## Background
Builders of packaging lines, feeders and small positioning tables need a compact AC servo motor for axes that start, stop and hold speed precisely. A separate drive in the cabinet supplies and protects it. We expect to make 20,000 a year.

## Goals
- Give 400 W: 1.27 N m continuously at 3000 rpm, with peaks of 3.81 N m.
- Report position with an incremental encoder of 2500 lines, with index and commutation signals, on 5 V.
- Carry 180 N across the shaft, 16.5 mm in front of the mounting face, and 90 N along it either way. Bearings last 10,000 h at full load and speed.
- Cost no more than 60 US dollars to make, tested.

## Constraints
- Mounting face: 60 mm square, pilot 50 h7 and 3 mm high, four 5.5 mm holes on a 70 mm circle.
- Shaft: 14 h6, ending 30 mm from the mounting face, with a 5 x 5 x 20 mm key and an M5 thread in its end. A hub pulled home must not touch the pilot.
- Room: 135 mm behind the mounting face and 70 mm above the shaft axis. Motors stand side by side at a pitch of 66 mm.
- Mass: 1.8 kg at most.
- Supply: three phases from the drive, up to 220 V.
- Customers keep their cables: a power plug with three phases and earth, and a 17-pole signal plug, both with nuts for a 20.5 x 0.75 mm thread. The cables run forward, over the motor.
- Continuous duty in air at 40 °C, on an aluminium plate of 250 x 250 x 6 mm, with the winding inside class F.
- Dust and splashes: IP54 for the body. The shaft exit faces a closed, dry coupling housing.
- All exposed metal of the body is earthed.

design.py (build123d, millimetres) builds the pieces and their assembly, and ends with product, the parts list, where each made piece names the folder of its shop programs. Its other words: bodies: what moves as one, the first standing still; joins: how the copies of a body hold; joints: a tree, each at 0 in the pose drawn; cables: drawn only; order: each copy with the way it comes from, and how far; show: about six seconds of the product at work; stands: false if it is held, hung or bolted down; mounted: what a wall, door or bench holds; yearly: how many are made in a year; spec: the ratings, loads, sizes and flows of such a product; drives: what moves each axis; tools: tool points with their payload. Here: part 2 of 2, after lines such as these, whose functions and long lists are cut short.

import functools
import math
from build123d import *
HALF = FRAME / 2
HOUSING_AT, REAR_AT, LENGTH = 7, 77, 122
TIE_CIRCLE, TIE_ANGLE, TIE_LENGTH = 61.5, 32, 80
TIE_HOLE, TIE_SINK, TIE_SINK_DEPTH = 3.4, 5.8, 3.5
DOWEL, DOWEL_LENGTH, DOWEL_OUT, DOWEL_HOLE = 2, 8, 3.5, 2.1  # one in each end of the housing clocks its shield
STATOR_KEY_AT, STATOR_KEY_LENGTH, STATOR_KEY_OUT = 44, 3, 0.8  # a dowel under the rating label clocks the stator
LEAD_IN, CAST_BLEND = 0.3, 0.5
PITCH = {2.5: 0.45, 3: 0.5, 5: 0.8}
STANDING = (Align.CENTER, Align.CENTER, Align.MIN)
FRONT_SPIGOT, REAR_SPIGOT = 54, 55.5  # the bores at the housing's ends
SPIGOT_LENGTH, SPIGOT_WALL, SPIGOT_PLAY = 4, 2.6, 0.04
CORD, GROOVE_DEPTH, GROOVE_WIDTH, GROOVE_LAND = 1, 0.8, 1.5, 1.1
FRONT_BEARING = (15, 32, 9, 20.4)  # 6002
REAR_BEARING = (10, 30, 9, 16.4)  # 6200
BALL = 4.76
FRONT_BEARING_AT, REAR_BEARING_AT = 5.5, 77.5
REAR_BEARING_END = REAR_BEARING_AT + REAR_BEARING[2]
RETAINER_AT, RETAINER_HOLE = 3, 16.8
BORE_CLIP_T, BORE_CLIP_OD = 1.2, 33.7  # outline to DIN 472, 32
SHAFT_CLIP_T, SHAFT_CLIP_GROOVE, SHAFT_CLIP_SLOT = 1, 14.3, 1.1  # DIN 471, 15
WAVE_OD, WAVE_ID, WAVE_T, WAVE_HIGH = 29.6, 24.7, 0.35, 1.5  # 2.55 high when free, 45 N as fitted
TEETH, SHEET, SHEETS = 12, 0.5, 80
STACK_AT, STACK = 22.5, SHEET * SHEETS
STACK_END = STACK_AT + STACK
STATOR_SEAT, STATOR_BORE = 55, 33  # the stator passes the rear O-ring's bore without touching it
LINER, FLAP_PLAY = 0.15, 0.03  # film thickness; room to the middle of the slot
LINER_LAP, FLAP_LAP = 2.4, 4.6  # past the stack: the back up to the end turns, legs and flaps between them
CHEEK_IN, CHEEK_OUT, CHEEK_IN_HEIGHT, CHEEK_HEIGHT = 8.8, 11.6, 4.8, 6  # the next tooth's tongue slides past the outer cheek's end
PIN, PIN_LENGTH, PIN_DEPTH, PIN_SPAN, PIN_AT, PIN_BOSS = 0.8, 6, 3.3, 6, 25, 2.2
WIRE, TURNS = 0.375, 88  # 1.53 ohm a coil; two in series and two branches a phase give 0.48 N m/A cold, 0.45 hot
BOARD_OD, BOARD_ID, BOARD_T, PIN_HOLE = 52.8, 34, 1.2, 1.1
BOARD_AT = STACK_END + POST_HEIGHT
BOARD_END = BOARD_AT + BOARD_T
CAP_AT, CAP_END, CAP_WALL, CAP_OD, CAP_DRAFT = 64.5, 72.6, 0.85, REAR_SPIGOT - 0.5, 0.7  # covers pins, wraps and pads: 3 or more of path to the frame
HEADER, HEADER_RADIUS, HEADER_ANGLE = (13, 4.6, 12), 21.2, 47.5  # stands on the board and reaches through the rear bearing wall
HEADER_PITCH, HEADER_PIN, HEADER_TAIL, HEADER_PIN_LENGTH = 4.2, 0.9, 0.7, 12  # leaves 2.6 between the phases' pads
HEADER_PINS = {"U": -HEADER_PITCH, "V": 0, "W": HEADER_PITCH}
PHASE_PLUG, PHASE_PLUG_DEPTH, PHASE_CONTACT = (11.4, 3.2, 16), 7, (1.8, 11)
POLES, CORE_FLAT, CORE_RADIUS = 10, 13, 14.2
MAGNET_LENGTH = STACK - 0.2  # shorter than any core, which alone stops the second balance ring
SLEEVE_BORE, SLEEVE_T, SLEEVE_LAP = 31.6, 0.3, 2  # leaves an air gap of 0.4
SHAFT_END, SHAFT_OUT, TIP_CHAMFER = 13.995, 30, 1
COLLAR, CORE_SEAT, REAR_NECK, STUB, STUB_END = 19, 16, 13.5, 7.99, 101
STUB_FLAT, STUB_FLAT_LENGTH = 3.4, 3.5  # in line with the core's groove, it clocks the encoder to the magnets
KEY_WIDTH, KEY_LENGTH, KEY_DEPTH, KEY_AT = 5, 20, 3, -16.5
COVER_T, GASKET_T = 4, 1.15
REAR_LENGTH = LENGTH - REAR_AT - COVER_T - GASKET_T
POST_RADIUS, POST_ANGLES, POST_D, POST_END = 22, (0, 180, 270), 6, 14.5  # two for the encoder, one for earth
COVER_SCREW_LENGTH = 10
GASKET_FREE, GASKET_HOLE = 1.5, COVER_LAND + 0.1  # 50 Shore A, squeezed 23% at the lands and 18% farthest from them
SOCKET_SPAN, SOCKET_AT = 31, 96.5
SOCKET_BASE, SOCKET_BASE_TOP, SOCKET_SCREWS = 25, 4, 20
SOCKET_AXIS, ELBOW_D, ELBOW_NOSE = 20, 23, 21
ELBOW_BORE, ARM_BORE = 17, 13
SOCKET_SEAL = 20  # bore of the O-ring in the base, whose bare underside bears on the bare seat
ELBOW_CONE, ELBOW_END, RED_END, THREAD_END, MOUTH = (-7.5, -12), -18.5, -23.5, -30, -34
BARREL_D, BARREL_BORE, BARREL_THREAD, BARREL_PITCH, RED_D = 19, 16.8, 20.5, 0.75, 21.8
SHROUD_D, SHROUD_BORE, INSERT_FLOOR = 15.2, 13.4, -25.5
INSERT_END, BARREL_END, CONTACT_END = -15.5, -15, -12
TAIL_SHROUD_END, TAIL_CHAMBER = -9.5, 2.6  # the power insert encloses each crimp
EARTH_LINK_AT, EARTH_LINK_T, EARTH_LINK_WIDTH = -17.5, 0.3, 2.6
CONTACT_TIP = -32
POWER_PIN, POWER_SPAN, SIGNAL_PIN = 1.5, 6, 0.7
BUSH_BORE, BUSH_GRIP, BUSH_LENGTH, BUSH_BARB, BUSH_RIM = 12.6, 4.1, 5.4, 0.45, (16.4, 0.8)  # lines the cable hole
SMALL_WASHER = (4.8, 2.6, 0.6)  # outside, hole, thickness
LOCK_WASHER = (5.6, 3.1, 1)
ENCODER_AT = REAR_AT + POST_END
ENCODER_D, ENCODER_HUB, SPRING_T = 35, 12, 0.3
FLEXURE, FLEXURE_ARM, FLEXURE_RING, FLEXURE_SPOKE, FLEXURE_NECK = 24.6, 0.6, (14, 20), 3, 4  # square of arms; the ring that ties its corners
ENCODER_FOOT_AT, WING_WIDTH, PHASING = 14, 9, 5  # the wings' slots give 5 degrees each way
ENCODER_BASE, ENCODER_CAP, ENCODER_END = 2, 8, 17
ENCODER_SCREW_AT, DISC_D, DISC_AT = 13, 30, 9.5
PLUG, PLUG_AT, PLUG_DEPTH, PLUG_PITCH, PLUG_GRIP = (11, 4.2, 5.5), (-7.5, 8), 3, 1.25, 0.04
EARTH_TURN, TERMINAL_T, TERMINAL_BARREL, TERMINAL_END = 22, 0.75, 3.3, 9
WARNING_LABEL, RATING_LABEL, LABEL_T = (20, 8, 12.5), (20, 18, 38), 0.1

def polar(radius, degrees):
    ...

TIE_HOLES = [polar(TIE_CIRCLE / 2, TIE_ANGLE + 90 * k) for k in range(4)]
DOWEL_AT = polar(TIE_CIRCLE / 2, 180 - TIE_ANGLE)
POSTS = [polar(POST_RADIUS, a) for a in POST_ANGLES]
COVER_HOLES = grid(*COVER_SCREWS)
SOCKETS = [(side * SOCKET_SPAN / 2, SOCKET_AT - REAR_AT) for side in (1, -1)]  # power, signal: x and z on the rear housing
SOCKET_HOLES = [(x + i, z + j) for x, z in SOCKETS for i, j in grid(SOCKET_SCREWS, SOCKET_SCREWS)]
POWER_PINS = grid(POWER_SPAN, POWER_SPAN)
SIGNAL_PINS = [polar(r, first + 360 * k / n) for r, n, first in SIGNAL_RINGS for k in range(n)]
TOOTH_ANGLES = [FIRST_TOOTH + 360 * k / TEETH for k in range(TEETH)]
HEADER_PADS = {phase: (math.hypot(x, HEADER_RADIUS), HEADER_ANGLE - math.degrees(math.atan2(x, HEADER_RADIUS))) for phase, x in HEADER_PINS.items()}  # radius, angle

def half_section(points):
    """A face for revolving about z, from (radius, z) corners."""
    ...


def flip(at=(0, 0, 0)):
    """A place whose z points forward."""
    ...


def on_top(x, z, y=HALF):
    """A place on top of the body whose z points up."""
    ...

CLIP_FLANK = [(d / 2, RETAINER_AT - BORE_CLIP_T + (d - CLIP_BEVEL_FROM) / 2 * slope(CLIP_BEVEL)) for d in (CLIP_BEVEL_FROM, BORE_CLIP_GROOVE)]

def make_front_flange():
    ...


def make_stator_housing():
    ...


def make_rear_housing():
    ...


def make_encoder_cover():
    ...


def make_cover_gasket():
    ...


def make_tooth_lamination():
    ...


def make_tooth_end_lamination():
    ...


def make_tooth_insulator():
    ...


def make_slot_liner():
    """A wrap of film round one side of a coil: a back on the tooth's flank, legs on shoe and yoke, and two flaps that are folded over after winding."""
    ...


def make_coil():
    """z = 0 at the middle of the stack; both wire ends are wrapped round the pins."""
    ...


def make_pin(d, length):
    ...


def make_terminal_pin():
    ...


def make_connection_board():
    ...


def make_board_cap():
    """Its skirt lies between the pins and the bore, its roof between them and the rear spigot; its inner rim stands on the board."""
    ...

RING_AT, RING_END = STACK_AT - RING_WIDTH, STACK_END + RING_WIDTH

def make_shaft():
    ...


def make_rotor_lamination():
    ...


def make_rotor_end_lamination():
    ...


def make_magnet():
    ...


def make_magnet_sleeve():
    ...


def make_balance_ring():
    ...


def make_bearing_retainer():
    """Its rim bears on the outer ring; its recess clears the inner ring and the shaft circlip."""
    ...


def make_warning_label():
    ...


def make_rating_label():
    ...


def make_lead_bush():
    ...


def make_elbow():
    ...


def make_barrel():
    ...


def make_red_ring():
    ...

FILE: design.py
def make_insert(pins, pin):
    lip, keys = MOUTH + 0.5, SHROUD_BORE / 2 - 0.7
    with BuildPart() as insert:
        revolve(half_section([(0, INSERT_FLOOR), (SHROUD_BORE / 2, INSERT_FLOOR), (SHROUD_BORE / 2, lip), (SHROUD_D / 2, lip), (SHROUD_D / 2, lip + 1),
                              (BARREL_BORE / 2, lip + 1), (BARREL_BORE / 2, INSERT_END), (0, INSERT_END)]), Axis.Z)
        with BuildSketch(Plane.XY.offset(lip)):
            for angle in (57, 123, 270):  # three keys let the plug in one way only
                Polygon((0, 0), polar(9, angle - 17), polar(9, angle + 17), align=None)
            Circle(SHROUD_D / 2 - 0.3, mode=Mode.INTERSECT)
            Circle(keys, mode=Mode.SUBTRACT)
        extrude(amount=INSERT_FLOOR - lip)
        with Locations(*[(x, y, INSERT_END) for x, y in pins]):
            Hole(pin / 2, INSERT_END - INSERT_FLOOR)
    return insert.part


def make_earth_link():
    """A spring strip in the insert, from the earth pin to the barrel's bore."""
    x, y = POWER_PINS[0]
    with BuildPart() as link:
        with BuildSketch(Plane.XY.offset(EARTH_LINK_AT)):
            with Locations(Location((x, y, 0), math.degrees(math.atan2(y, x)))):
                Circle(EARTH_LINK_WIDTH / 2)
                Rectangle(BARREL_BORE / 2, EARTH_LINK_WIDTH, align=(Align.MIN, Align.CENTER))
                Circle(POWER_PIN / 2, mode=Mode.SUBTRACT)
            Circle(BARREL_BORE / 2 + 0.02, mode=Mode.INTERSECT)
        extrude(amount=EARTH_LINK_T)
    return link.part


def make_power_insert():
    barrier = 1.5
    with BuildPart() as insert:
        add(make_insert(POWER_PINS, POWER_PIN))
        with Locations((0, 0, INSERT_FLOOR - barrier / 2)):
            Box(SHROUD_BORE + 0.6, 1.2, barrier)
            Box(1.2, SHROUD_BORE + 0.6, barrier)
        with BuildSketch(Plane.XY.offset(INSERT_END)):
            Circle(ARM_BORE / 2 - 0.1)
            with Locations(*POWER_PINS):
                Circle(TAIL_CHAMBER / 2, mode=Mode.SUBTRACT)
        extrude(amount=TAIL_SHROUD_END - INSERT_END)
        add(make_earth_link(), mode=Mode.SUBTRACT)
    return insert.part


# ---------------------------------------------------------------- bought: phase header and plug; the pins lie along x

def phase_plug_section(tight=0):
    with BuildSketch() as section:
        Rectangle(PHASE_PLUG[0] - tight, PHASE_PLUG[1] - tight)
        chamfer(section.vertices().group_by(Axis.Y)[-1], 0.9)  # two cut corners let it in one way only
    return section.sketch


def make_phase_header():
    with BuildPart() as header:
        with BuildSketch():
            RectangleRounded(HEADER[0], HEADER[1], 0.6)
            with Locations(*[(x, 0) for x in HEADER_PINS.values()]):
                Circle(HEADER_PIN / 2, mode=Mode.SUBTRACT)
        extrude(amount=HEADER[2])
        chamfer(header.faces().sort_by(Axis.Z)[-1].outer_wire().edges(), LEAD_IN)
        with BuildSketch(Plane.XY.offset(HEADER[2])):
            add(phase_plug_section(PLUG_GRIP))
        extrude(amount=-PHASE_PLUG_DEPTH, mode=Mode.SUBTRACT)
    return header.part


def make_phase_plug():
    with BuildPart() as plug:
        extrude(phase_plug_section(), PHASE_PLUG[2])
        chamfer(plug.faces().sort_by(Axis.Z)[0].edges(), LEAD_IN)
        with Locations(*[(x, 0, PHASE_PLUG[2]) for x in HEADER_PINS.values()]):
            Hole(PHASE_CONTACT[0] / 2, PHASE_PLUG[2])
    return plug.part


def make_phase_contact():
    with BuildPart() as contact:
        Cylinder(PHASE_CONTACT[0] / 2, PHASE_CONTACT[1], align=STANDING)
        with Locations(flip()):
            CounterSinkHole(HEADER_PIN / 2, HEADER_PIN / 2 + LEAD_IN, PHASE_PLUG_DEPTH, 90)
    return contact.part


# ---------------------------------------------------------------- bought: encoder

def make_encoder_spring():
    """A gimbal: the square's upright arms give along x and its level arms along y, while the ring that ties its corners keeps it stiff in torsion."""
    inner = FLEXURE / 2 - FLEXURE_ARM
    with BuildPart() as spring:
        with BuildSketch():
            Rectangle(FLEXURE, FLEXURE)
            Rectangle(2 * inner, 2 * inner, mode=Mode.SUBTRACT)
            Circle(FLEXURE_RING[1] / 2)
            with PolarLocations(0, 2, 45, 180):
                Rectangle(2 * math.hypot(inner, inner) - FLEXURE_SPOKE + 1, FLEXURE_SPOKE)
            with GridLocations(FLEXURE - FLEXURE_SPOKE, FLEXURE - FLEXURE_SPOKE, 2, 2):
                Rectangle(FLEXURE_SPOKE, FLEXURE_SPOKE)
            Circle(FLEXURE_RING[0] / 2, mode=Mode.SUBTRACT)
            # two feet carry the encoder, two wings reach the posts
            with PolarLocations(ENCODER_FOOT_AT, 2, 90):
                RectangleRounded(2 * (ENCODER_FOOT_AT - inner), FLEXURE_NECK, 0.3)
            edge = [(inner, FLEXURE_NECK / 2), (inner + 1.5, FLEXURE_NECK / 2), (POST_RADIUS - 4, WING_WIDTH / 2), (POST_RADIUS + 3.3, WING_WIDTH / 2)]
            for angle in POST_ANGLES[:2]:
                Polygon(*[(x, -y) for x, y in edge], *edge[::-1], rotation=angle, align=None)
                SlotArc(Edge.make_circle(POST_RADIUS, start_angle=angle - PHASING, end_angle=angle + PHASING), 3.2, mode=Mode.SUBTRACT)
        extrude(amount=SPRING_T)
    return spring.part


def make_encoder_base():
    with BuildPart() as base:
        with BuildSketch(Plane.XY.offset(ENCODER_BASE)):
            Circle(ENCODER_D / 2)
            Circle(ENCODER_HUB / 2 + 0.03, mode=Mode.SUBTRACT)
        extrude(amount=ENCODER_CAP - ENCODER_BASE)
        with BuildSketch(Plane.XY.offset(SPRING_T)):
            with PolarLocations(ENCODER_FOOT_AT, 2, 90):
                Circle(FLEXURE_NECK / 2)
        extrude(amount=ENCODER_BASE - SPRING_T)
    return base.part


def make_encoder_cap():
    with BuildPart() as cap:
        with BuildSketch(Plane.XY.offset(ENCODER_CAP)):
            Circle(ENCODER_D / 2)
        extrude(amount=ENCODER_END - ENCODER_CAP)
        chamfer(cap.edges().sort_by(Axis.Z)[-1], 0.8)
        with Locations((0, 0, ENCODER_CAP)):
            Cylinder(DISC_D / 2 + 1, 2 * (ENCODER_SCREW_AT - 1 - ENCODER_CAP), mode=Mode.SUBTRACT)
        with Locations((0, 0, ENCODER_END)):
            Hole(4.5)
        with BuildSketch(Plane.XY.offset(ENCODER_END)):
            add(plug_section(PLUG_GRIP))
        extrude(amount=-PLUG_DEPTH, mode=Mode.SUBTRACT)
    return cap.part


def make_encoder_hub():
    r, seat = ENCODER_HUB / 2, STUB_END - ENCODER_AT
    with BuildPart() as hub:
        revolve(half_section([(4.3, 0.5), (r, 0.5), (r, DISC_AT), (DISC_D / 2, DISC_AT), (DISC_D / 2, DISC_AT + 1), (4, DISC_AT + 1),
                              (4, ENCODER_SCREW_AT), (1.6, ENCODER_SCREW_AT), (1.6, seat), (4, seat), (4, 0.8)]), Axis.Z)
        # the bore's flat, with a lead-in; the index and the U V W tracks are set to it
        flat, start = STUB_FLAT + 0.01, seat - STUB_FLAT_LENGTH + 0.2
        with BuildSketch(Plane.YZ):
            Polygon((flat, seat), (flat, start + 0.6), (4.2, start), (4.2, seat), align=None)
        extrude(amount=2.5, both=True)
    return hub.part


def plug_section(tight=0):
    with BuildSketch() as section:
        with Locations(PLUG_AT):
            Rectangle(PLUG[0] - tight, PLUG[1] - tight)
        with Locations((PLUG_AT[0] + 2, PLUG_AT[1] + PLUG[1] / 2)):
            Rectangle(2, 1.6)  # its key
    return section.sketch


def make_encoder_plug():
    with BuildPart() as plug:
        extrude(plug_section(), PLUG[2])
    return plug.part


# ---------------------------------------------------------------- bought: standard parts

def make_bearing_ring(bearing, outer):
    bore, outside, width, land = bearing
    with BuildPart() as ring:
        with BuildSketch():
            Circle(outside / 2 if outer else land / 2)
            Circle(land / 2 + 0.25 if outer else bore / 2, mode=Mode.SUBTRACT)
        extrude(amount=width)
        chamfer(ring.edges().filter_by(GeomType.CIRCLE).group_by(SortBy.RADIUS)[-1 if outer else 0], 0.3)
        with Locations((0, 0, width / 2)):
            Torus((bore + outside) / 4, BALL / 2 + 0.02 * (not outer), mode=Mode.ADD if outer else Mode.SUBTRACT)
    return ring.part


def make_bore_circlip():
    outer, lug, band, hole, eyes = BORE_CLIP_OD / 2, 5.4, 3.2, 2.5, 28
    with BuildPart() as ring:
        with BuildSketch():
            Circle(outer)
            with Locations((0, -0.2 * band)):
                Circle(outer - 0.8 * band, mode=Mode.SUBTRACT)
            Polygon((0, 0), polar(2 * outer, 270 - eyes), polar(2 * outer, 270 + eyes), align=None, mode=Mode.SUBTRACT)
            with Locations(*[polar(outer - lug / 2, 270 + side * eyes) for side in (-1, 1)]):
                Circle(lug / 2 - 0.05)
                Circle(hole / 2, mode=Mode.SUBTRACT)
        extrude(amount=BORE_CLIP_T)
        (start, face), (end, foot) = CLIP_FLANK
        revolve(half_section([(start, 0), (end, 0), (end, foot - face)]), Axis.Z, mode=Mode.SUBTRACT)
    return ring.part


def make_shaft_circlip():
    inner, lug, band, hole, wide, gap = SHAFT_CLIP_GROOVE / 2, 3.6, 2.2, 1.7, 3.4, 3.3
    across = (gap + wide) / 2
    with BuildPart() as ring:
        with BuildSketch():
            with Locations((0, 0.2 * band)):
                Circle(inner + 0.8 * band)
            with Locations((-across, -0.6 * inner), (across, -0.6 * inner)):
                Rectangle(wide, inner + lug, align=(Align.CENTER, Align.MAX))
            Circle(inner + lug, mode=Mode.INTERSECT)
            Circle(inner, mode=Mode.SUBTRACT)
            Rectangle(gap, inner + 2 * lug, align=(Align.CENTER, Align.MAX), mode=Mode.SUBTRACT)
            with Locations(*[(side * across, -math.sqrt((inner + lug - hole) ** 2 - across**2)) for side in (-1, 1)]):
                Circle(hole / 2, mode=Mode.SUBTRACT)
        extrude(amount=SHAFT_CLIP_T)
    return ring.part


def make_wave_washer():
    wave = (WAVE_HIGH - WAVE_T) / 2
    rims = [Edge.make_spline([(*polar(d / 2, a), wave + polar(wave, 3 * a)[0]) for a in range(0, 360, 10)], periodic=True) for d in (WAVE_ID, WAVE_OD)]
    with BuildPart() as washer:
        extrude(Face.make_surface_from_curves(*rims), amount=WAVE_T, dir=(0, 0, 1))
    return washer.part


def make_o_ring(bore):
    with BuildPart() as ring:
        Torus((bore + CORD) / 2, CORD / 2)
    return ring.part


def make_dowel(length):
    with BuildPart() as dowel:
        Cylinder(DOWEL / 2, length, align=STANDING)
        chamfer(dowel.edges().filter_by(GeomType.CIRCLE), 0.1 * DOWEL)
    return dowel.part


def make_key():
    with BuildPart() as key:
        with BuildSketch():
            SlotOverall(KEY_LENGTH, KEY_WIDTH)
        extrude(amount=KEY_WIDTH)
        chamfer(key.faces().sort_by(Axis.Z)[0].edges() + key.faces().sort_by(Axis.Z)[-1].edges(), 0.3)
    return key.part


def make_cap_screw(d, length):
    head, socket = {2.5: (4.5, 2), 3: (5.5, 2.5)}[d]
    with BuildPart() as screw:
        revolve(half_section([(0, -length), (0.38 * d, -length), (d / 2, 0.12 * d - length), (d / 2, 0), (head / 2, 0),
                              (head / 2, 0.9 * d), (head / 2 - 0.1 * d, d), (0, d)]), Axis.Z)
        with BuildSketch(Plane.XY.offset(d)):
            RegularPolygon(socket / 2, 6, major_radius=False)
        extrude(amount=-0.55 * d, mode=Mode.SUBTRACT)
    return screw.part


def make_cover_screw():
    d, length, head = 2.5, COVER_SCREW_LENGTH, 5.6
    with BuildPart() as screw:
        revolve(half_section([(0, -length), (d / 2 - 0.25, -length), (d / 2, 0.25 - length), (d / 2, (d - head) / 2), (head / 2, 0), (0, 0)]), Axis.Z)
        with BuildSketch():
            RegularPolygon(0.75, 6, major_radius=False)
        extrude(amount=-1.1, mode=Mode.SUBTRACT)
    return screw.part


def make_lock_washer(outside, hole, thickness):
    with BuildPart() as washer:
        with BuildSketch():
            Circle(outside / 2)
            Circle(hole / 2, mode=Mode.SUBTRACT)
            Rectangle(outside, 0.2, align=(Align.MIN, Align.CENTER), mode=Mode.SUBTRACT)
        extrude(amount=thickness)
    return washer.part


def make_earth_terminal():
    with BuildPart() as terminal:
        with BuildSketch():
            Circle(2.85)
            Rectangle(4.8, 0.85 * TERMINAL_BARREL, align=(Align.MIN, Align.CENTER))
            Circle(1.6, mode=Mode.SUBTRACT)
        extrude(amount=TERMINAL_T)
        with BuildSketch(Plane.YZ.offset(TERMINAL_END)):
            with Locations((0, TERMINAL_BARREL / 2)):
                Circle(TERMINAL_BARREL / 2)
                Circle(TERMINAL_BARREL / 2 - TERMINAL_T, mode=Mode.SUBTRACT)
        extrude(amount=-4.8)
    return terminal.part


# ---------------------------------------------------------------- places

MOTOR = Plane(origin=(0, 0, HALF), x_dir=(-1, 0, 0), z_dir=(0, 1, 0))
KEY_TURN = 110


def at(station, x=0, y=0, turn=0):
    return MOTOR.location * Location((x, y, station), (0, 0, turn))


def point(x, y, station):
    return [round(v, 3) for v in MOTOR.from_local_coords((x, y, station))]


def heading(x, y, z):
    return [round(v, 3) for v in (MOTOR.x_dir * x + MOTOR.y_dir * y + MOTOR.z_dir * z).normalized()]


if __name__ == "__main__":
    teeth = [angle - 90 for angle in TOOTH_ANGLES]
    power, signal = [at(REAR_AT + z, x, HALF) for x, z in SOCKETS]
    axis = Pos(Y=SOCKET_AXIS)
    header = at(BOARD_END, *polar(HEADER_RADIUS, HEADER_ANGLE), HEADER_ANGLE - 90)
    phase_plug = header * Pos(Z=HEADER[2] - PHASE_PLUG_DEPTH)
    socket_screws = [at(REAR_AT) * on_top(x, z, HALF + SOCKET_BASE_TOP) for x, z in SOCKET_HOLES]
    post_screws = [at(ENCODER_AT + t, x, y) for (x, y), t in zip(POSTS, (SPRING_T, SPRING_T, TERMINAL_T))]
    o_ring_from_face = SPIGOT_LENGTH - GROOVE_LAND - GROOVE_WIDTH / 2

    tooth, insulator, liner, coil = make_tooth_lamination(), make_tooth_insulator(), make_slot_liner(), make_coil()
    core, magnet, ring = make_rotor_lamination(), make_magnet(), make_balance_ring()
    elbow, barrel, red_ring, bush = make_elbow(), make_barrel(), make_red_ring(), make_lead_bush()
    end_tooth, terminal_pin, dowel, socket_seal = make_tooth_end_lamination(), make_terminal_pin(), make_dowel(DOWEL_LENGTH), make_o_ring(SOCKET_SEAL)
    header_pin, phase_contact = make_pin(HEADER_PIN, HEADER_PIN_LENGTH), make_phase_contact()
    power_pin, signal_pin = [make_pin(d, CONTACT_END - CONTACT_TIP) for d in (POWER_PIN, SIGNAL_PIN)]
    tie_screw, socket_screw, post_screw, cover_screw = make_cap_screw(3, TIE_LENGTH), make_cap_screw(2.5, 10), make_cap_screw(3, 8), make_cover_screw()
    socket_washer, post_washer = make_lock_washer(*SMALL_WASHER), make_lock_washer(*LOCK_WASHER)

    assembly = Compound(children=[
        at(0) * make_front_flange(),  # Front flange-1
        at(HOUSING_AT) * make_stator_housing(),  # Stator housing-1
        at(REAR_AT) * make_rear_housing(),  # Rear housing-1
        at(REAR_AT + REAR_LENGTH - (GASKET_FREE - GASKET_T) / 2) * make_cover_gasket(),  # Cover gasket-1
        at(LENGTH - COVER_T) * make_encoder_cover(),  # Encoder cover-1
        at(HOUSING_AT + o_ring_from_face) * make_o_ring(FRONT_SPIGOT - 2 * CORD),  # Front O-ring-1
        at(REAR_AT - o_ring_from_face) * make_o_ring(REAR_SPIGOT - 2 * CORD),  # Rear O-ring-1
        *[at(TIE_SINK_DEPTH, x, y) * flip() * tie_screw for x, y in TIE_HOLES],  # Tie screw
        *[at(station, *DOWEL_AT) * dowel for station in (HOUSING_AT - DOWEL_OUT, REAR_AT + DOWEL_OUT - DOWEL_LENGTH)],  # Dowel
        at(0) * on_top(0, STATOR_KEY_AT, STATOR_SEAT / 2 - STATOR_KEY_OUT) * make_dowel(STATOR_KEY_LENGTH),  # Stator key-1
        *[at(LENGTH - 0.05, x, y) * cover_screw for x, y in COVER_HOLES],  # Cover screw
        at(0) * on_top(0, WARNING_LABEL[2]) * make_warning_label(),  # Warning label-1
        at(0) * on_top(0, RATING_LABEL[2]) * make_rating_label(),  # Rating label-1

        *[at(STACK_AT + k * SHEET, turn=a) * tooth for a in teeth for k in range(SHEETS - 1)],  # Tooth lamination
        *[at(STACK_END - SHEET, turn=a) * end_tooth for a in teeth],  # Tooth end lamination
        *[place * insulator for a in teeth for place in (at(STACK_AT, turn=a) * flip(), at(STACK_END, turn=a))],  # Tooth insulator
        *[at(STACK_AT + STACK / 2, turn=a) * side * liner for a in teeth for side in (Pos(), flip())],  # Slot liner
        *[at(STACK_AT + STACK / 2, turn=a) * coil for a in teeth],  # Coil
        *[at(STACK_END + CHEEK_HEIGHT - PIN_DEPTH, turn=a) * Pos(side * PIN_SPAN / 2, PIN_AT) * terminal_pin for a in teeth for side in (-1, 1)],  # Terminal pin
        at(BOARD_AT) * make_connection_board(),  # Connection board-1
        at(CAP_AT) * make_board_cap(),  # Board cap-1
        header * make_phase_header(),  # Phase header-1
        *[header * flip((x, 0, HEADER_PIN_LENGTH - BOARD_T - HEADER_TAIL)) * header_pin for x in HEADER_PINS.values()],  # Header pin
        phase_plug * make_phase_plug(),  # Phase plug-1
        *[phase_plug * Pos(x, 0) * phase_contact for x in HEADER_PINS.values()],  # Phase contact

        at(0, turn=KEY_TURN) * make_shaft(),  # Shaft-1
        at(0, turn=KEY_TURN) * on_top(0, KEY_AT, SHAFT_END / 2 - KEY_DEPTH) * Rot(Z=90) * make_key(),  # Key-1
        *[at(STACK_AT + k * SHEET, turn=KEY_TURN) * core for k in range(SHEETS - 1)],  # Rotor lamination
        at(STACK_END - SHEET, turn=KEY_TURN) * make_rotor_end_lamination(),  # Rotor end lamination-1
        *[at(STACK_AT, turn=KEY_TURN + 360 * k / POLES) * magnet for k in range(POLES)],  # Magnet
        *[at(station) * ring for station in (RING_AT, STACK_END)],  # Balance ring
        at(STACK_AT - SLEEVE_LAP) * make_magnet_sleeve(),  # Magnet sleeve-1

        at(FRONT_BEARING_AT) * make_bearing_ring(FRONT_BEARING, False),  # Front bearing inner-1
        at(FRONT_BEARING_AT) * make_bearing_ring(FRONT_BEARING, True),  # Front bearing outer-1
        at(FRONT_BEARING_AT - SHAFT_CLIP_T) * make_shaft_circlip(),  # Shaft circlip-1
        at(RETAINER_AT) * make_bearing_retainer(),  # Bearing retainer-1
        at(RETAINER_AT - BORE_CLIP_T) * make_bore_circlip(),  # Bore circlip-1
        at(REAR_BEARING_AT) * make_bearing_ring(REAR_BEARING, False),  # Rear bearing inner-1
        at(REAR_BEARING_AT) * make_bearing_ring(REAR_BEARING, True),  # Rear bearing outer-1
        at(REAR_BEARING_END) * make_wave_washer(),  # Wave washer-1

        at(ENCODER_AT) * make_encoder_spring(),  # Encoder spring plate-1
        at(ENCODER_AT) * make_encoder_base(),  # Encoder base-1
        at(ENCODER_AT) * make_encoder_cap(),  # Encoder cap-1
        at(ENCODER_AT, turn=KEY_TURN) * make_encoder_hub(),  # Encoder hub-1
        at(ENCODER_AT + ENCODER_SCREW_AT) * post_washer,  # Hub washer-1
        at(ENCODER_AT + ENCODER_SCREW_AT + LOCK_WASHER[2]) * make_cap_screw(3, 10),  # Hub screw-1
        at(ENCODER_AT + ENCODER_END - PLUG_DEPTH) * make_encoder_plug(),  # Encoder plug-1
        at(ENCODER_AT, *POSTS[2], EARTH_TURN) * make_earth_terminal(),  # Earth terminal-1
        *[place * post_washer for place in post_screws],  # Post washer
        *[place * Pos(Z=LOCK_WASHER[2]) * post_screw for place in post_screws],  # Post screw

        *[at(REAR_AT) * on_top(x, z) * bush for x, z in SOCKETS],  # Lead bush
        *[at(REAR_AT) * on_top(x, z, HALF + GROOVE_DEPTH / 2) * socket_seal for x, z in SOCKETS],  # Socket O-ring
        power * elbow,  # Power elbow-1
        power * axis * barrel,  # Power barrel-1
        power * axis * red_ring,  # Power ring-1
        power * axis * make_power_insert(),  # Power insert-1
        power * axis * make_earth_link(),  # Earth link-1
        *[power * axis * Pos(x, y, CONTACT_TIP) * power_pin for x, y in POWER_PINS],  # Power pin
        signal * elbow,  # Signal elbow-1
        signal * axis * barrel,  # Signal barrel-1
        signal * axis * red_ring,  # Signal ring-1
        signal * axis * make_insert(SIGNAL_PINS, SIGNAL_PIN),  # Signal insert-1
        *[signal * axis * Pos(x, y, CONTACT_TIP) * signal_pin for x, y in SIGNAL_PINS],  # Signal pin
        *[place * socket_washer for place in socket_screws],  # Socket washer
        *[place * Pos(Z=SMALL_WASHER[2]) * socket_screw for place in socket_screws],  # Socket screw
    ])


def copies(name, count, first=1):
    return [f"{name}-{k}" for k in range(first, first + count)]


def made(folder, material, finish, **more):
    return {"folder": folder, "material": material, "finish": finish, **more}


def bought(name, material, finish, grams, **more):
    return {"bought": name, "material": material, "finish": finish, "grams": grams, **more}


def socket_pieces(kind, name, pin_grams):
    return {f"{kind} elbow": bought(name, "zinc", "black paint", 48),
            f"{kind} barrel": bought(name, "brass", "nickel", 13),
            f"{kind} ring": bought(name, "silicone", "#b4303c rubber", 0.5),
            f"{kind} insert": bought(name, "PBT-GF30 V0", "#3f83ad plastic", 3.5),
            f"{kind} pin": bought(name, "brass", "nickel", pin_grams)}


def socket_copies(kind, pins):
    return [f"{kind} {part}-1" for part in ("elbow", "barrel", "ring", "insert")] + copies(f"{kind} pin", len(pins))


REARWARD, FORWARD, UP = heading(0, 0, 1), heading(0, 0, -1), heading(0, 1, 0)


def put(names, way, travel):
    return {"put": [names] if isinstance(names, str) else names, "from": way, "travel": travel}


def tooth_parts(k):
    sheets = [*copies("Tooth lamination", SHEETS - 1, k * (SHEETS - 1) + 1), f"Tooth end lamination-{k + 1}"]
    return (sheets, *(copies(name, 2, 2 * k + 1) for name in ("Tooth insulator", "Slot liner", "Terminal pin")), f"Coil-{k + 1}")


def interlocked(sheets):
    return [[a, b, "press"] for a, b in zip(sheets, sheets[1:])]


def stack(name, sheets):
    """The die's own work: a stack leaves the press as one rigid part."""
    return {"group": name, "steps": [{"put": sheets[:1]}, *[put(sheet, REARWARD, 5) for sheet in sheets[1:]]]}


def tooth_joins(k):
    """The impregnating varnish holds insulators and liners."""
    sheets, insulators, liners, pins, coil = tooth_parts(k)
    return [*interlocked(sheets),
            [insulators[0], sheets[0], "glue"], [insulators[1], sheets[-1], "glue"], *[[liner, coil, "glue"] for liner in liners], [coil, insulators[1], "tie"],
            *[join for pin in pins for join in ([pin, insulators[1], "press"], [pin, coil, "solder"], [pin, "Connection board-1", "solder"])]]


def tooth_steps(k):
    """A liner's creased legs spring against shoe and yoke and hold it while the coil is wound; its flaps are folded over afterwards."""
    _, insulators, liners, pins, coil = tooth_parts(k)
    return [{"put": [f"@stack {k + 1}"]}, put(insulators[0], FORWARD, 10), put(insulators[1], REARWARD, 10),
            *[put(liner, heading(*polar(1, TOOTH_ANGLES[k] + turn), 0), 10) for liner, turn in zip(liners, (-90, 90))],
            put(pins, REARWARD, 10), {"put": [coil], "in_place": "wound"}]


def lead(d, finish, *way):
    return {"d": d, "finish": finish, "through": [["stator", point(*p), heading(*h)] for p, h in way]}


def into_socket(socket, pin, spread, aft=0):
    """Up through the cable hole and round the elbow to the tail of a pin."""
    (x, z), (i, j) = socket, pin
    rise, bend = (x + spread * i, REAR_AT + z + aft + spread * j), 6.5 + spread * j
    return [((rise[0], HALF - BUSH_LENGTH, rise[1]), (0, 1, 0)), ((rise[0], HALF + 3, rise[1]), (0, 1, 0)), ((x + i, HALF + SOCKET_AXIS + j - bend, rise[1]), (0, 1, 0)),
            ((x + i, HALF + SOCKET_AXIS + j, rise[1] - bend), (0, 0, -1)), ((x + i, HALF + SOCKET_AXIS + j, REAR_AT + z + CONTACT_END), (0, 0, -1))]


def phase_lead(phase, finish, pin):
    (x, y), plug = polar(*HEADER_PADS[phase]), BOARD_END + HEADER[2] - PHASE_PLUG_DEPTH
    return lead(1.5, finish, *[((x, y, plug + run), (0, 0, 1)) for run in (PHASE_CONTACT[1], PHASE_PLUG[2])], *into_socket(SOCKETS[0], POWER_PINS[pin], 0.6, 2))


def earth_lead():
    way, (x, y) = polar(1, EARTH_TURN), POSTS[2]
    barrel = [((x + run * way[0], y + run * way[1], ENCODER_AT + TERMINAL_BARREL / 2), (*way, 0)) for run in (TERMINAL_END - 3, TERMINAL_END + 3)]
    return lead(1.5, "green plastic", *barrel, ((POST_RADIUS, 0, SOCKET_AT + 2), (0, 1, 0)), *into_socket(SOCKETS[0], POWER_PINS[0], 0.6, 2))


def signal_leads():
    """Eight leads from the plug's far row, seven from its near row; the two pins at the sides of the inner ring are spare."""
    pins = sorted((p for k, p in enumerate(SIGNAL_PINS) if k not in (10, 13)), key=lambda p: p[1])
    colours = ("red", "black", "blue", "orange", "yellow", "brown", "grey", "white")
    leads, top = [], ENCODER_AT + ENCODER_END - PLUG_DEPTH + PLUG[2]
    for row, chosen in ((1, pins[:7]), (-1, pins[7:])):
        for k, pin in enumerate(sorted(chosen)):
            x, y, loop = PLUG_AT[0] + (k - 3.5) * PLUG_PITCH, PLUG_AT[1] + row * PLUG_PITCH / 2, 4 - 0.6 * row
            rise = into_socket(SOCKETS[1], pin, 0.65)
            across, _, station = rise[0][0]
            leads.append(lead(0.8, f"{colours[k]} plastic", ((x, y, top), (0, 0, 1)), ((x - 1.5, y + loop + 1, top + loop), (-0.5, 1, 0)),
                              ((across, 18.5 - 0.6 * row, top - 3), (0, 0, -1)), ((across, 19.5 - 0.3 * pin[1], station + 4), (0, 0.2, -1)), *rise))
    return leads


ENCODER = "optical hollow-shaft encoder 35 mm with flexure mount, 8 mm D-bore, 2500 lines, A B Z and 10-pole U V W, 5 V 0.2 A, for service to 115 C"
POWER_SOCKET = "right-angle circular socket on a 25 mm flange with a bare seat, 3 poles and earth bonded to its shell, 500 V 15 A"
PHASE_HEADER, PHASE_HOUSING = [f"keyed, latching {kind}, 3 poles, {HEADER_PITCH} pitch, 600 V 10 A" for kind in ("board header", "crimp plug")]
FRONT_BALL_BEARING, REAR_BALL_BEARING = "ball bearing 6002-2RS C3, 15 x 32 x 9", "ball bearing 6200-2RS C3, 10 x 30 x 9"
M3_LOCK_WASHER = bought("spring lock washer M3, DIN 7980, square section, 3.1 x 5.6 x 1", "spring steel", "zinc steel", 0.1)
ENCODER_PARTS = ["Encoder spring plate-1", "Encoder base-1", "Encoder cap-1", "Encoder hub-1"]
CORE, MAGNETS = [*copies("Rotor lamination", SHEETS - 1), "Rotor end lamination-1"], copies("Magnet", POLES)

product = {
    "name": "AC servo motor, 60 mm flange, 400 W",
    "yearly": 20000,
    "pieces": {
        "Front flange": made("front_flange", "aluminium A380", "aluminium"),
        "Stator housing": made("stator_housing", "aluminium 6063-T6", "black paint"),
        "Rear housing": made("rear_housing", "aluminium A380", "black paint"),
        "Encoder cover": made("encoder_cover", "aluminium A380", "black paint"),
        "Cover gasket": made("cover_gasket", "rubber NBR", "black rubber"),
        "Warning label": made("warning_label", "PET", "#b4303c plastic"),
        "Rating label": made("rating_label", "PET", "#c4c7cb plastic"),
        "Tooth lamination": made("tooth_lamination", "electrical steel M400-50A", "steel"),
        "Tooth end lamination": made("tooth_end_lamination", "electrical steel M400-50A", "steel"),
        "Tooth insulator": made("tooth_insulator", "PA6-GF30 V0", "#e8e0c8 plastic"),
        "Connection board": made("connection_board", "FR4", "green"),
        "Board cap": made("board_cap", "PA6-GF30 V0", "#e8e0c8 plastic"),
        "Shaft": made("shaft", "steel C45", "steel"),
        "Rotor lamination": made("rotor_lamination", "electrical steel M400-50A", "steel"),
        "Rotor end lamination": made("rotor_end_lamination", "electrical steel M400-50A", "steel"),
        "Magnet sleeve": made("magnet_sleeve", "stainless steel 304", "stainless steel"),
        "Balance ring": made("balance_ring", "brass C360", "brass"),
        "Bearing retainer": made("bearing_retainer", "stainless steel 303", "stainless steel"),
        "Coil": bought(f"enamelled copper winding wire {WIRE} mm, class F, {TURNS} turns", "copper", "copper", 9.8),
        "Slot liner": bought(f"creased slot insulation, DMD polyester laminate {LINER}, class F, cut to {STACK + 2 * FLAP_LAP:g}", "PET", "white plastic", 0.2),
        "Terminal pin": bought(f"knurled tinned terminal pin {PIN} x {PIN_LENGTH}", "brass", "tin", 0.03),
        "Phase header": bought(PHASE_HEADER, "PBT-GF30 V0", "black plastic", 0.6),
        "Header pin": bought(PHASE_HEADER, "brass", "tin", 0.06),
        "Phase plug": bought(PHASE_HOUSING, "PA6 V0", "white plastic", 0.4),
        "Phase contact": bought(PHASE_HOUSING, "phosphor bronze", "tin", 0.15),
        "Magnet": bought(f"neodymium loaf magnet N45SH {MAGNET_LENGTH:g} x 7.4 x 2.7, oriented through its thickness, unmagnetised", "neodymium", "nickel", 5.7),
        "Front bearing inner": bought(FRONT_BALL_BEARING, "bearing steel 100Cr6", "steel", 9),
        "Front bearing outer": bought(FRONT_BALL_BEARING, "bearing steel 100Cr6", "steel", 21),
        "Rear bearing inner": bought(REAR_BALL_BEARING, "bearing steel 100Cr6", "steel", 8),
        "Rear bearing outer": bought(REAR_BALL_BEARING, "bearing steel 100Cr6", "steel", 24),
        "Bore circlip": bought("bevelled bore circlip 32 x 1.2, 15 degrees, takes up end play", "spring steel", "blackened spring steel", 2.3, flexible=True),
        "Shaft circlip": bought("shaft circlip DIN 471 15 x 1, groove 14.3 x 1.1", "spring steel", "blackened spring steel", 0.7, flexible=True),
        "Wave washer": bought("wave spring washer for bearing 6200, 29.6 x 24.7 x 0.35, 45 N", "spring steel", "bright steel", 0.58, flexible=True),

        "Front O-ring": {"bought": f"ORING {FRONT_SPIGOT - 2 * CORD}x{CORD}", "material": "rubber NBR"},
        "Rear O-ring": {"bought": f"ORING {REAR_SPIGOT - 2 * CORD}x{CORD}", "material": "rubber NBR"},
        "Socket O-ring": {"bought": f"ORING {SOCKET_SEAL}x{CORD}", "material": "rubber NBR"},
        "Dowel": {"bought": f"ISO2338 {DOWEL}x{DOWEL_LENGTH}"},
        "Stator key": {"bought": f"ISO2338 {DOWEL}x{STATOR_KEY_LENGTH}"},
        "Key": bought("parallel key DIN6885 A 5 x 5 x 20, steel C45", "steel C45", "bright steel", 3.7),
        "Tie screw": bought(f"long socket cap screw M3 x {TIE_LENGTH}, 18 of thread with a locking patch, 12.9", "steel", "blackened steel", 4.9,
                            threads=[{"male": True, "d": 3, "pitch": PITCH[3], "from": [0, 0, 18 - TIE_LENGTH], "to": [0, 0, -TIE_LENGTH]}]),
        "Cover screw": {"bought": f"ISO10642 M2.5x{COVER_SCREW_LENGTH}", "finish": "blackened steel"},  # with a locking patch on its thread
        "Socket screw": {"bought": "ISO4762 M2.5x10", "finish": "blackened steel"},
        "Post screw": {"bought": "ISO4762 M3x8"},
        "Hub screw": {"bought": "ISO4762 M3x10"},
        "Socket washer": bought("spring lock washer M2.5, 2.6 x 4.8 x 0.6", "spring steel", "blackened steel", 0.06),
        "Post washer": M3_LOCK_WASHER,
        "Hub washer": M3_LOCK_WASHER,
        "Earth terminal": bought("bare crimp ring terminal M3, 0.5-1.5 mm2", "copper, tinned", "tin", 0.42),
        "Encoder spring plate": bought(ENCODER, "stainless steel", "stainless steel", 1.5),
        "Encoder base": bought(ENCODER, "aluminium", "aluminium", 18),
        "Encoder cap": bought(ENCODER, "PC", "black plastic", 9),
        "Encoder hub": bought(ENCODER, "stainless steel", "stainless steel", 8),
        "Encoder plug": bought("keyed, latching crimp plug, 2 x 8 poles, 1.25 pitch, 1 A", "PA6", "white plastic", 0.4),
        "Lead bush": bought("snap bush for a 14 mm hole in a 4 mm wall, 12.6 bore", "PA6", "black plastic", 0.2),
        **socket_pieces("Power", POWER_SOCKET, 0.3),
        "Earth link": bought(POWER_SOCKET, "phosphor bronze", "nickel", 0.03),
        **socket_pieces("Signal", "right-angle circular socket on a 25 mm flange with a bare seat, 17 poles, 60 V 3 A", 0.07),
    },
    "bodies": {
        "stator": ["Front flange-1"],
        "rotor": ["Shaft-1", "Key-1", *CORE, *MAGNETS, *copies("Balance ring", 2), "Magnet sleeve-1", "Front bearing inner-1", "Rear bearing inner-1",
                  "Shaft circlip-1", "Encoder hub-1", "Hub washer-1", "Hub screw-1"],
    },
    "joins": [
        *[join for k in range(TEETH) for join in tooth_joins(k)],
        ["Tooth lamination-41", "Stator housing-1", "press"],
        *[[pin, "Connection board-1", "solder"] for pin in copies("Header pin", 3)],
        ["Board cap-1", "Connection board-1", "glue"],
        *[[pin, "Stator housing-1", "press"] for pin in (*copies("Dowel", 2), "Stator key-1")],
        *interlocked(CORE),
        *[[magnet, "Magnet sleeve-1", "glue"] for magnet in MAGNETS],  # each is also glued to its flat along the whole core
        *[join for ring in copies("Balance ring", 2) for join in ([ring, "Shaft-1", "press"], [ring, "Magnet sleeve-1", "glue"])],
        [CORE[0], "Shaft-1", "glue"],  # every sheet is bonded on the shaft, with its tongue in the groove
        ["Front bearing inner-1", "Shaft-1", "press"],
        ["Rear bearing inner-1", "Shaft-1", "press"],
        ["Front bearing outer-1", "Front flange-1", "press"],
        ["Bore circlip-1", "Front flange-1", "snap"],
        ["Key-1", "Shaft-1", "press"],
        *[[bush, "Rear housing-1", "snap"] for bush in copies("Lead bush", 2)],
        ["Encoder plug-1", "Encoder cap-1", "press"],  # its contacts and a latch hold it
        ["Phase plug-1", "Phase header-1", "press"],  # likewise
        ["Warning label-1", "Stator housing-1", "glue"],
        ["Rating label-1", "Stator housing-1", "glue"],
    ],
    "joints": [{"name": "shaft", "type": "hinge", "on": "stator", "moves": "rotor", "at": point(0, 0, FRONT_BEARING_AT), "axis": FORWARD}],
    "drives": [{"joint": "shaft", "by": ["Coil-1", "Magnet-1"], "rated": 1.27, "peak": 3.81, "speed": 18000, "brake": False}],
    "tools": [{"on": "Shaft-1", "at": point(0, 0, KEY_AT), "payload_kg": 18.3}],  # 180 N across the shaft
    # Rails, both from the servo drive, which also holds the fuses, the overload protection and the stop circuit:
    #   motor: three phases, up to 220 V, 2.9 A rated, 9.3 A peak when hot; power socket > 0.5 mm2 leads U, V, W > phase plug > header > connection board > twelve coils in star
    #   encoder: 5 V, 0.2 A; signal socket > 15 leads (5 V, 0 V, screen, pairs A, B, Z, U, V, W) > encoder plug
    #   earth: earth pin > green lead > ring terminal on its own bare post in the rear housing, and earth pin > link > barrel and elbow;
    #     both sockets' bare bases, the cover's bare lands and the bare joint faces of housing and flange are screwed metal to metal
    # All leads are insulated for 150 C
    # Each lead has 40 mm to spare in the encoder room, so that its plug can be pushed on and pulled off
    "cables": [phase_lead("U", "red plastic", 2), phase_lead("V", "yellow plastic", 1), phase_lead("W", "blue plastic", 3), earth_lead(), *signal_leads()],
    "order": [
        *[stack(f"stack {k + 1}", tooth_parts(k)[0]) for k in range(TEETH)],
        *[{"group": f"tooth {k + 1}", "steps": tooth_steps(k)} for k in range(TEETH)],
        {"group": "board", "steps": [{"put": ["Connection board-1"]}, put(["Phase header-1", *copies("Header pin", 3)], REARWARD, 10)]},
        # The dovetails hold the ring together before the board goes on; with its cap on, the stator is varnished up to the header and baked.
        {"group": "wound stator", "steps": [
            {"put": ["@tooth 1"]}, *[put(f"@tooth {k + 1}", REARWARD, 60) for k in range(1, TEETH)], put("@board", REARWARD, 10), put("Board cap-1", REARWARD, 20)]},
        # The housing is heated to 160 C; the slot in the back of tooth 2 runs along the stator key.
        {"group": "housed stator", "steps": [
            {"put": ["Stator housing-1"]}, put("Dowel-1", FORWARD, 10), put("Dowel-2", REARWARD, 10), put("Stator key-1", UP, 10), put("@wound stator", REARWARD, 65)]},
        stack("core", CORE),
        # Once sleeved, the rotor is magnetised in a ten-pole fixture that holds it by its keyway:
        # Magnet-1, in line with the keyway, and the other odd magnets north outward, the even ones south outward.
        {"group": "rotor", "steps": [
            {"put": ["Shaft-1"]}, put("Balance ring-1", REARWARD, 90), put("@core", REARWARD, 85), put(MAGNETS, REARWARD, 85),
            put("Balance ring-2", REARWARD, 45), put("Magnet sleeve-1", REARWARD, 85), put(["Rear bearing inner-1", "Rear bearing outer-1"], REARWARD, 30)]},
        {"group": "rear shield", "steps": [{"put": ["Rear housing-1"]}, put("Rear O-ring-1", FORWARD, 10), put("Wave washer-1", FORWARD, 20)]},
        {"put": ["Front flange-1"]},
        put(["Front bearing inner-1", "Front bearing outer-1"], FORWARD, 25),
        put("Front O-ring-1", REARWARD, 15),
        put("@rotor", REARWARD, 50),
        put("Shaft circlip-1", FORWARD, 40),
        put("Bearing retainer-1", FORWARD, 40),
        put("Bore circlip-1", FORWARD, 40),
        put("@housed stator", REARWARD, 100),
        put("@rear shield", REARWARD, 35),
        put(copies("Tie screw", 4), FORWARD, 90),
        put(copies("Lead bush", 2), UP, 10),
        put(copies("Socket O-ring", 2), UP, 10),
        # Each socket comes wired and tested; its plug, and the earth terminal, go ahead of it through the bush.
        put([*socket_copies("Power", POWER_PINS), "Earth link-1"], UP, 20),
        put(socket_copies("Signal", SIGNAL_PINS), UP, 20),
        put(copies("Socket washer", 8), UP, 35),
        put(copies("Socket screw", 8), UP, 40),
        put(["Phase plug-1", *copies("Phase contact", 3)], REARWARD, 45),
        put("Earth terminal-1", REARWARD, 30),
        put(ENCODER_PARTS, REARWARD, 30),
        put("Hub washer-1", REARWARD, 20),
        put("Hub screw-1", REARWARD, 25),
        put(copies("Post washer", 3), REARWARD, 30),
        put("Encoder plug-1", REARWARD, 15),
        # Key, dowel, tongue and flat bring the tracks within 2 degrees of the winding. Direct current from U to V holds the rotor,
        # the encoder is turned in its slots to the edge of track U, and the screws are tightened.
        put(copies("Post screw", 3), REARWARD, 35),
        put("Cover gasket-1", REARWARD, 10),
        put("Encoder cover-1", REARWARD, 10),
        put(copies("Cover screw", 4), REARWARD, 12),
        put("Key-1", heading(*polar(1, KEY_TURN + 90), 0), 10),
        put(["Warning label-1", "Rating label-1"], UP, 5),
    ],
    "show": [{"move": {"shaft": 90}, "seconds": 0.7}, {"move": {"shaft": 180}, "seconds": 0.7}, {"move": {"shaft": -90}, "seconds": 1.2},
             {"move": {"shaft": 1080}, "seconds": 3.4, "steady": True}],
    "stands": False,
    "mounted": ["Front flange-1"],
    "spec": {
        "size": [60, 152, 92],
        "grams": 1500,
        "volts": 220,  # the drive's output, not the mains
        "watts": 400,
        "mates": [["Front flange-1", "PCD 70"], ["Shaft-1", "M5"]],
        "loads": [{"on": "Shaft-1", "newtons": 180, "way": [0, 0, -1], "at": point(0, 0, KEY_AT)},
                  {"on": "Shaft-1", "newtons": 90, "way": REARWARD, "at": point(0, 0, -SHAFT_OUT)},
                  {"joint": "shaft", "newton_metres": 3.81}],
    },
}
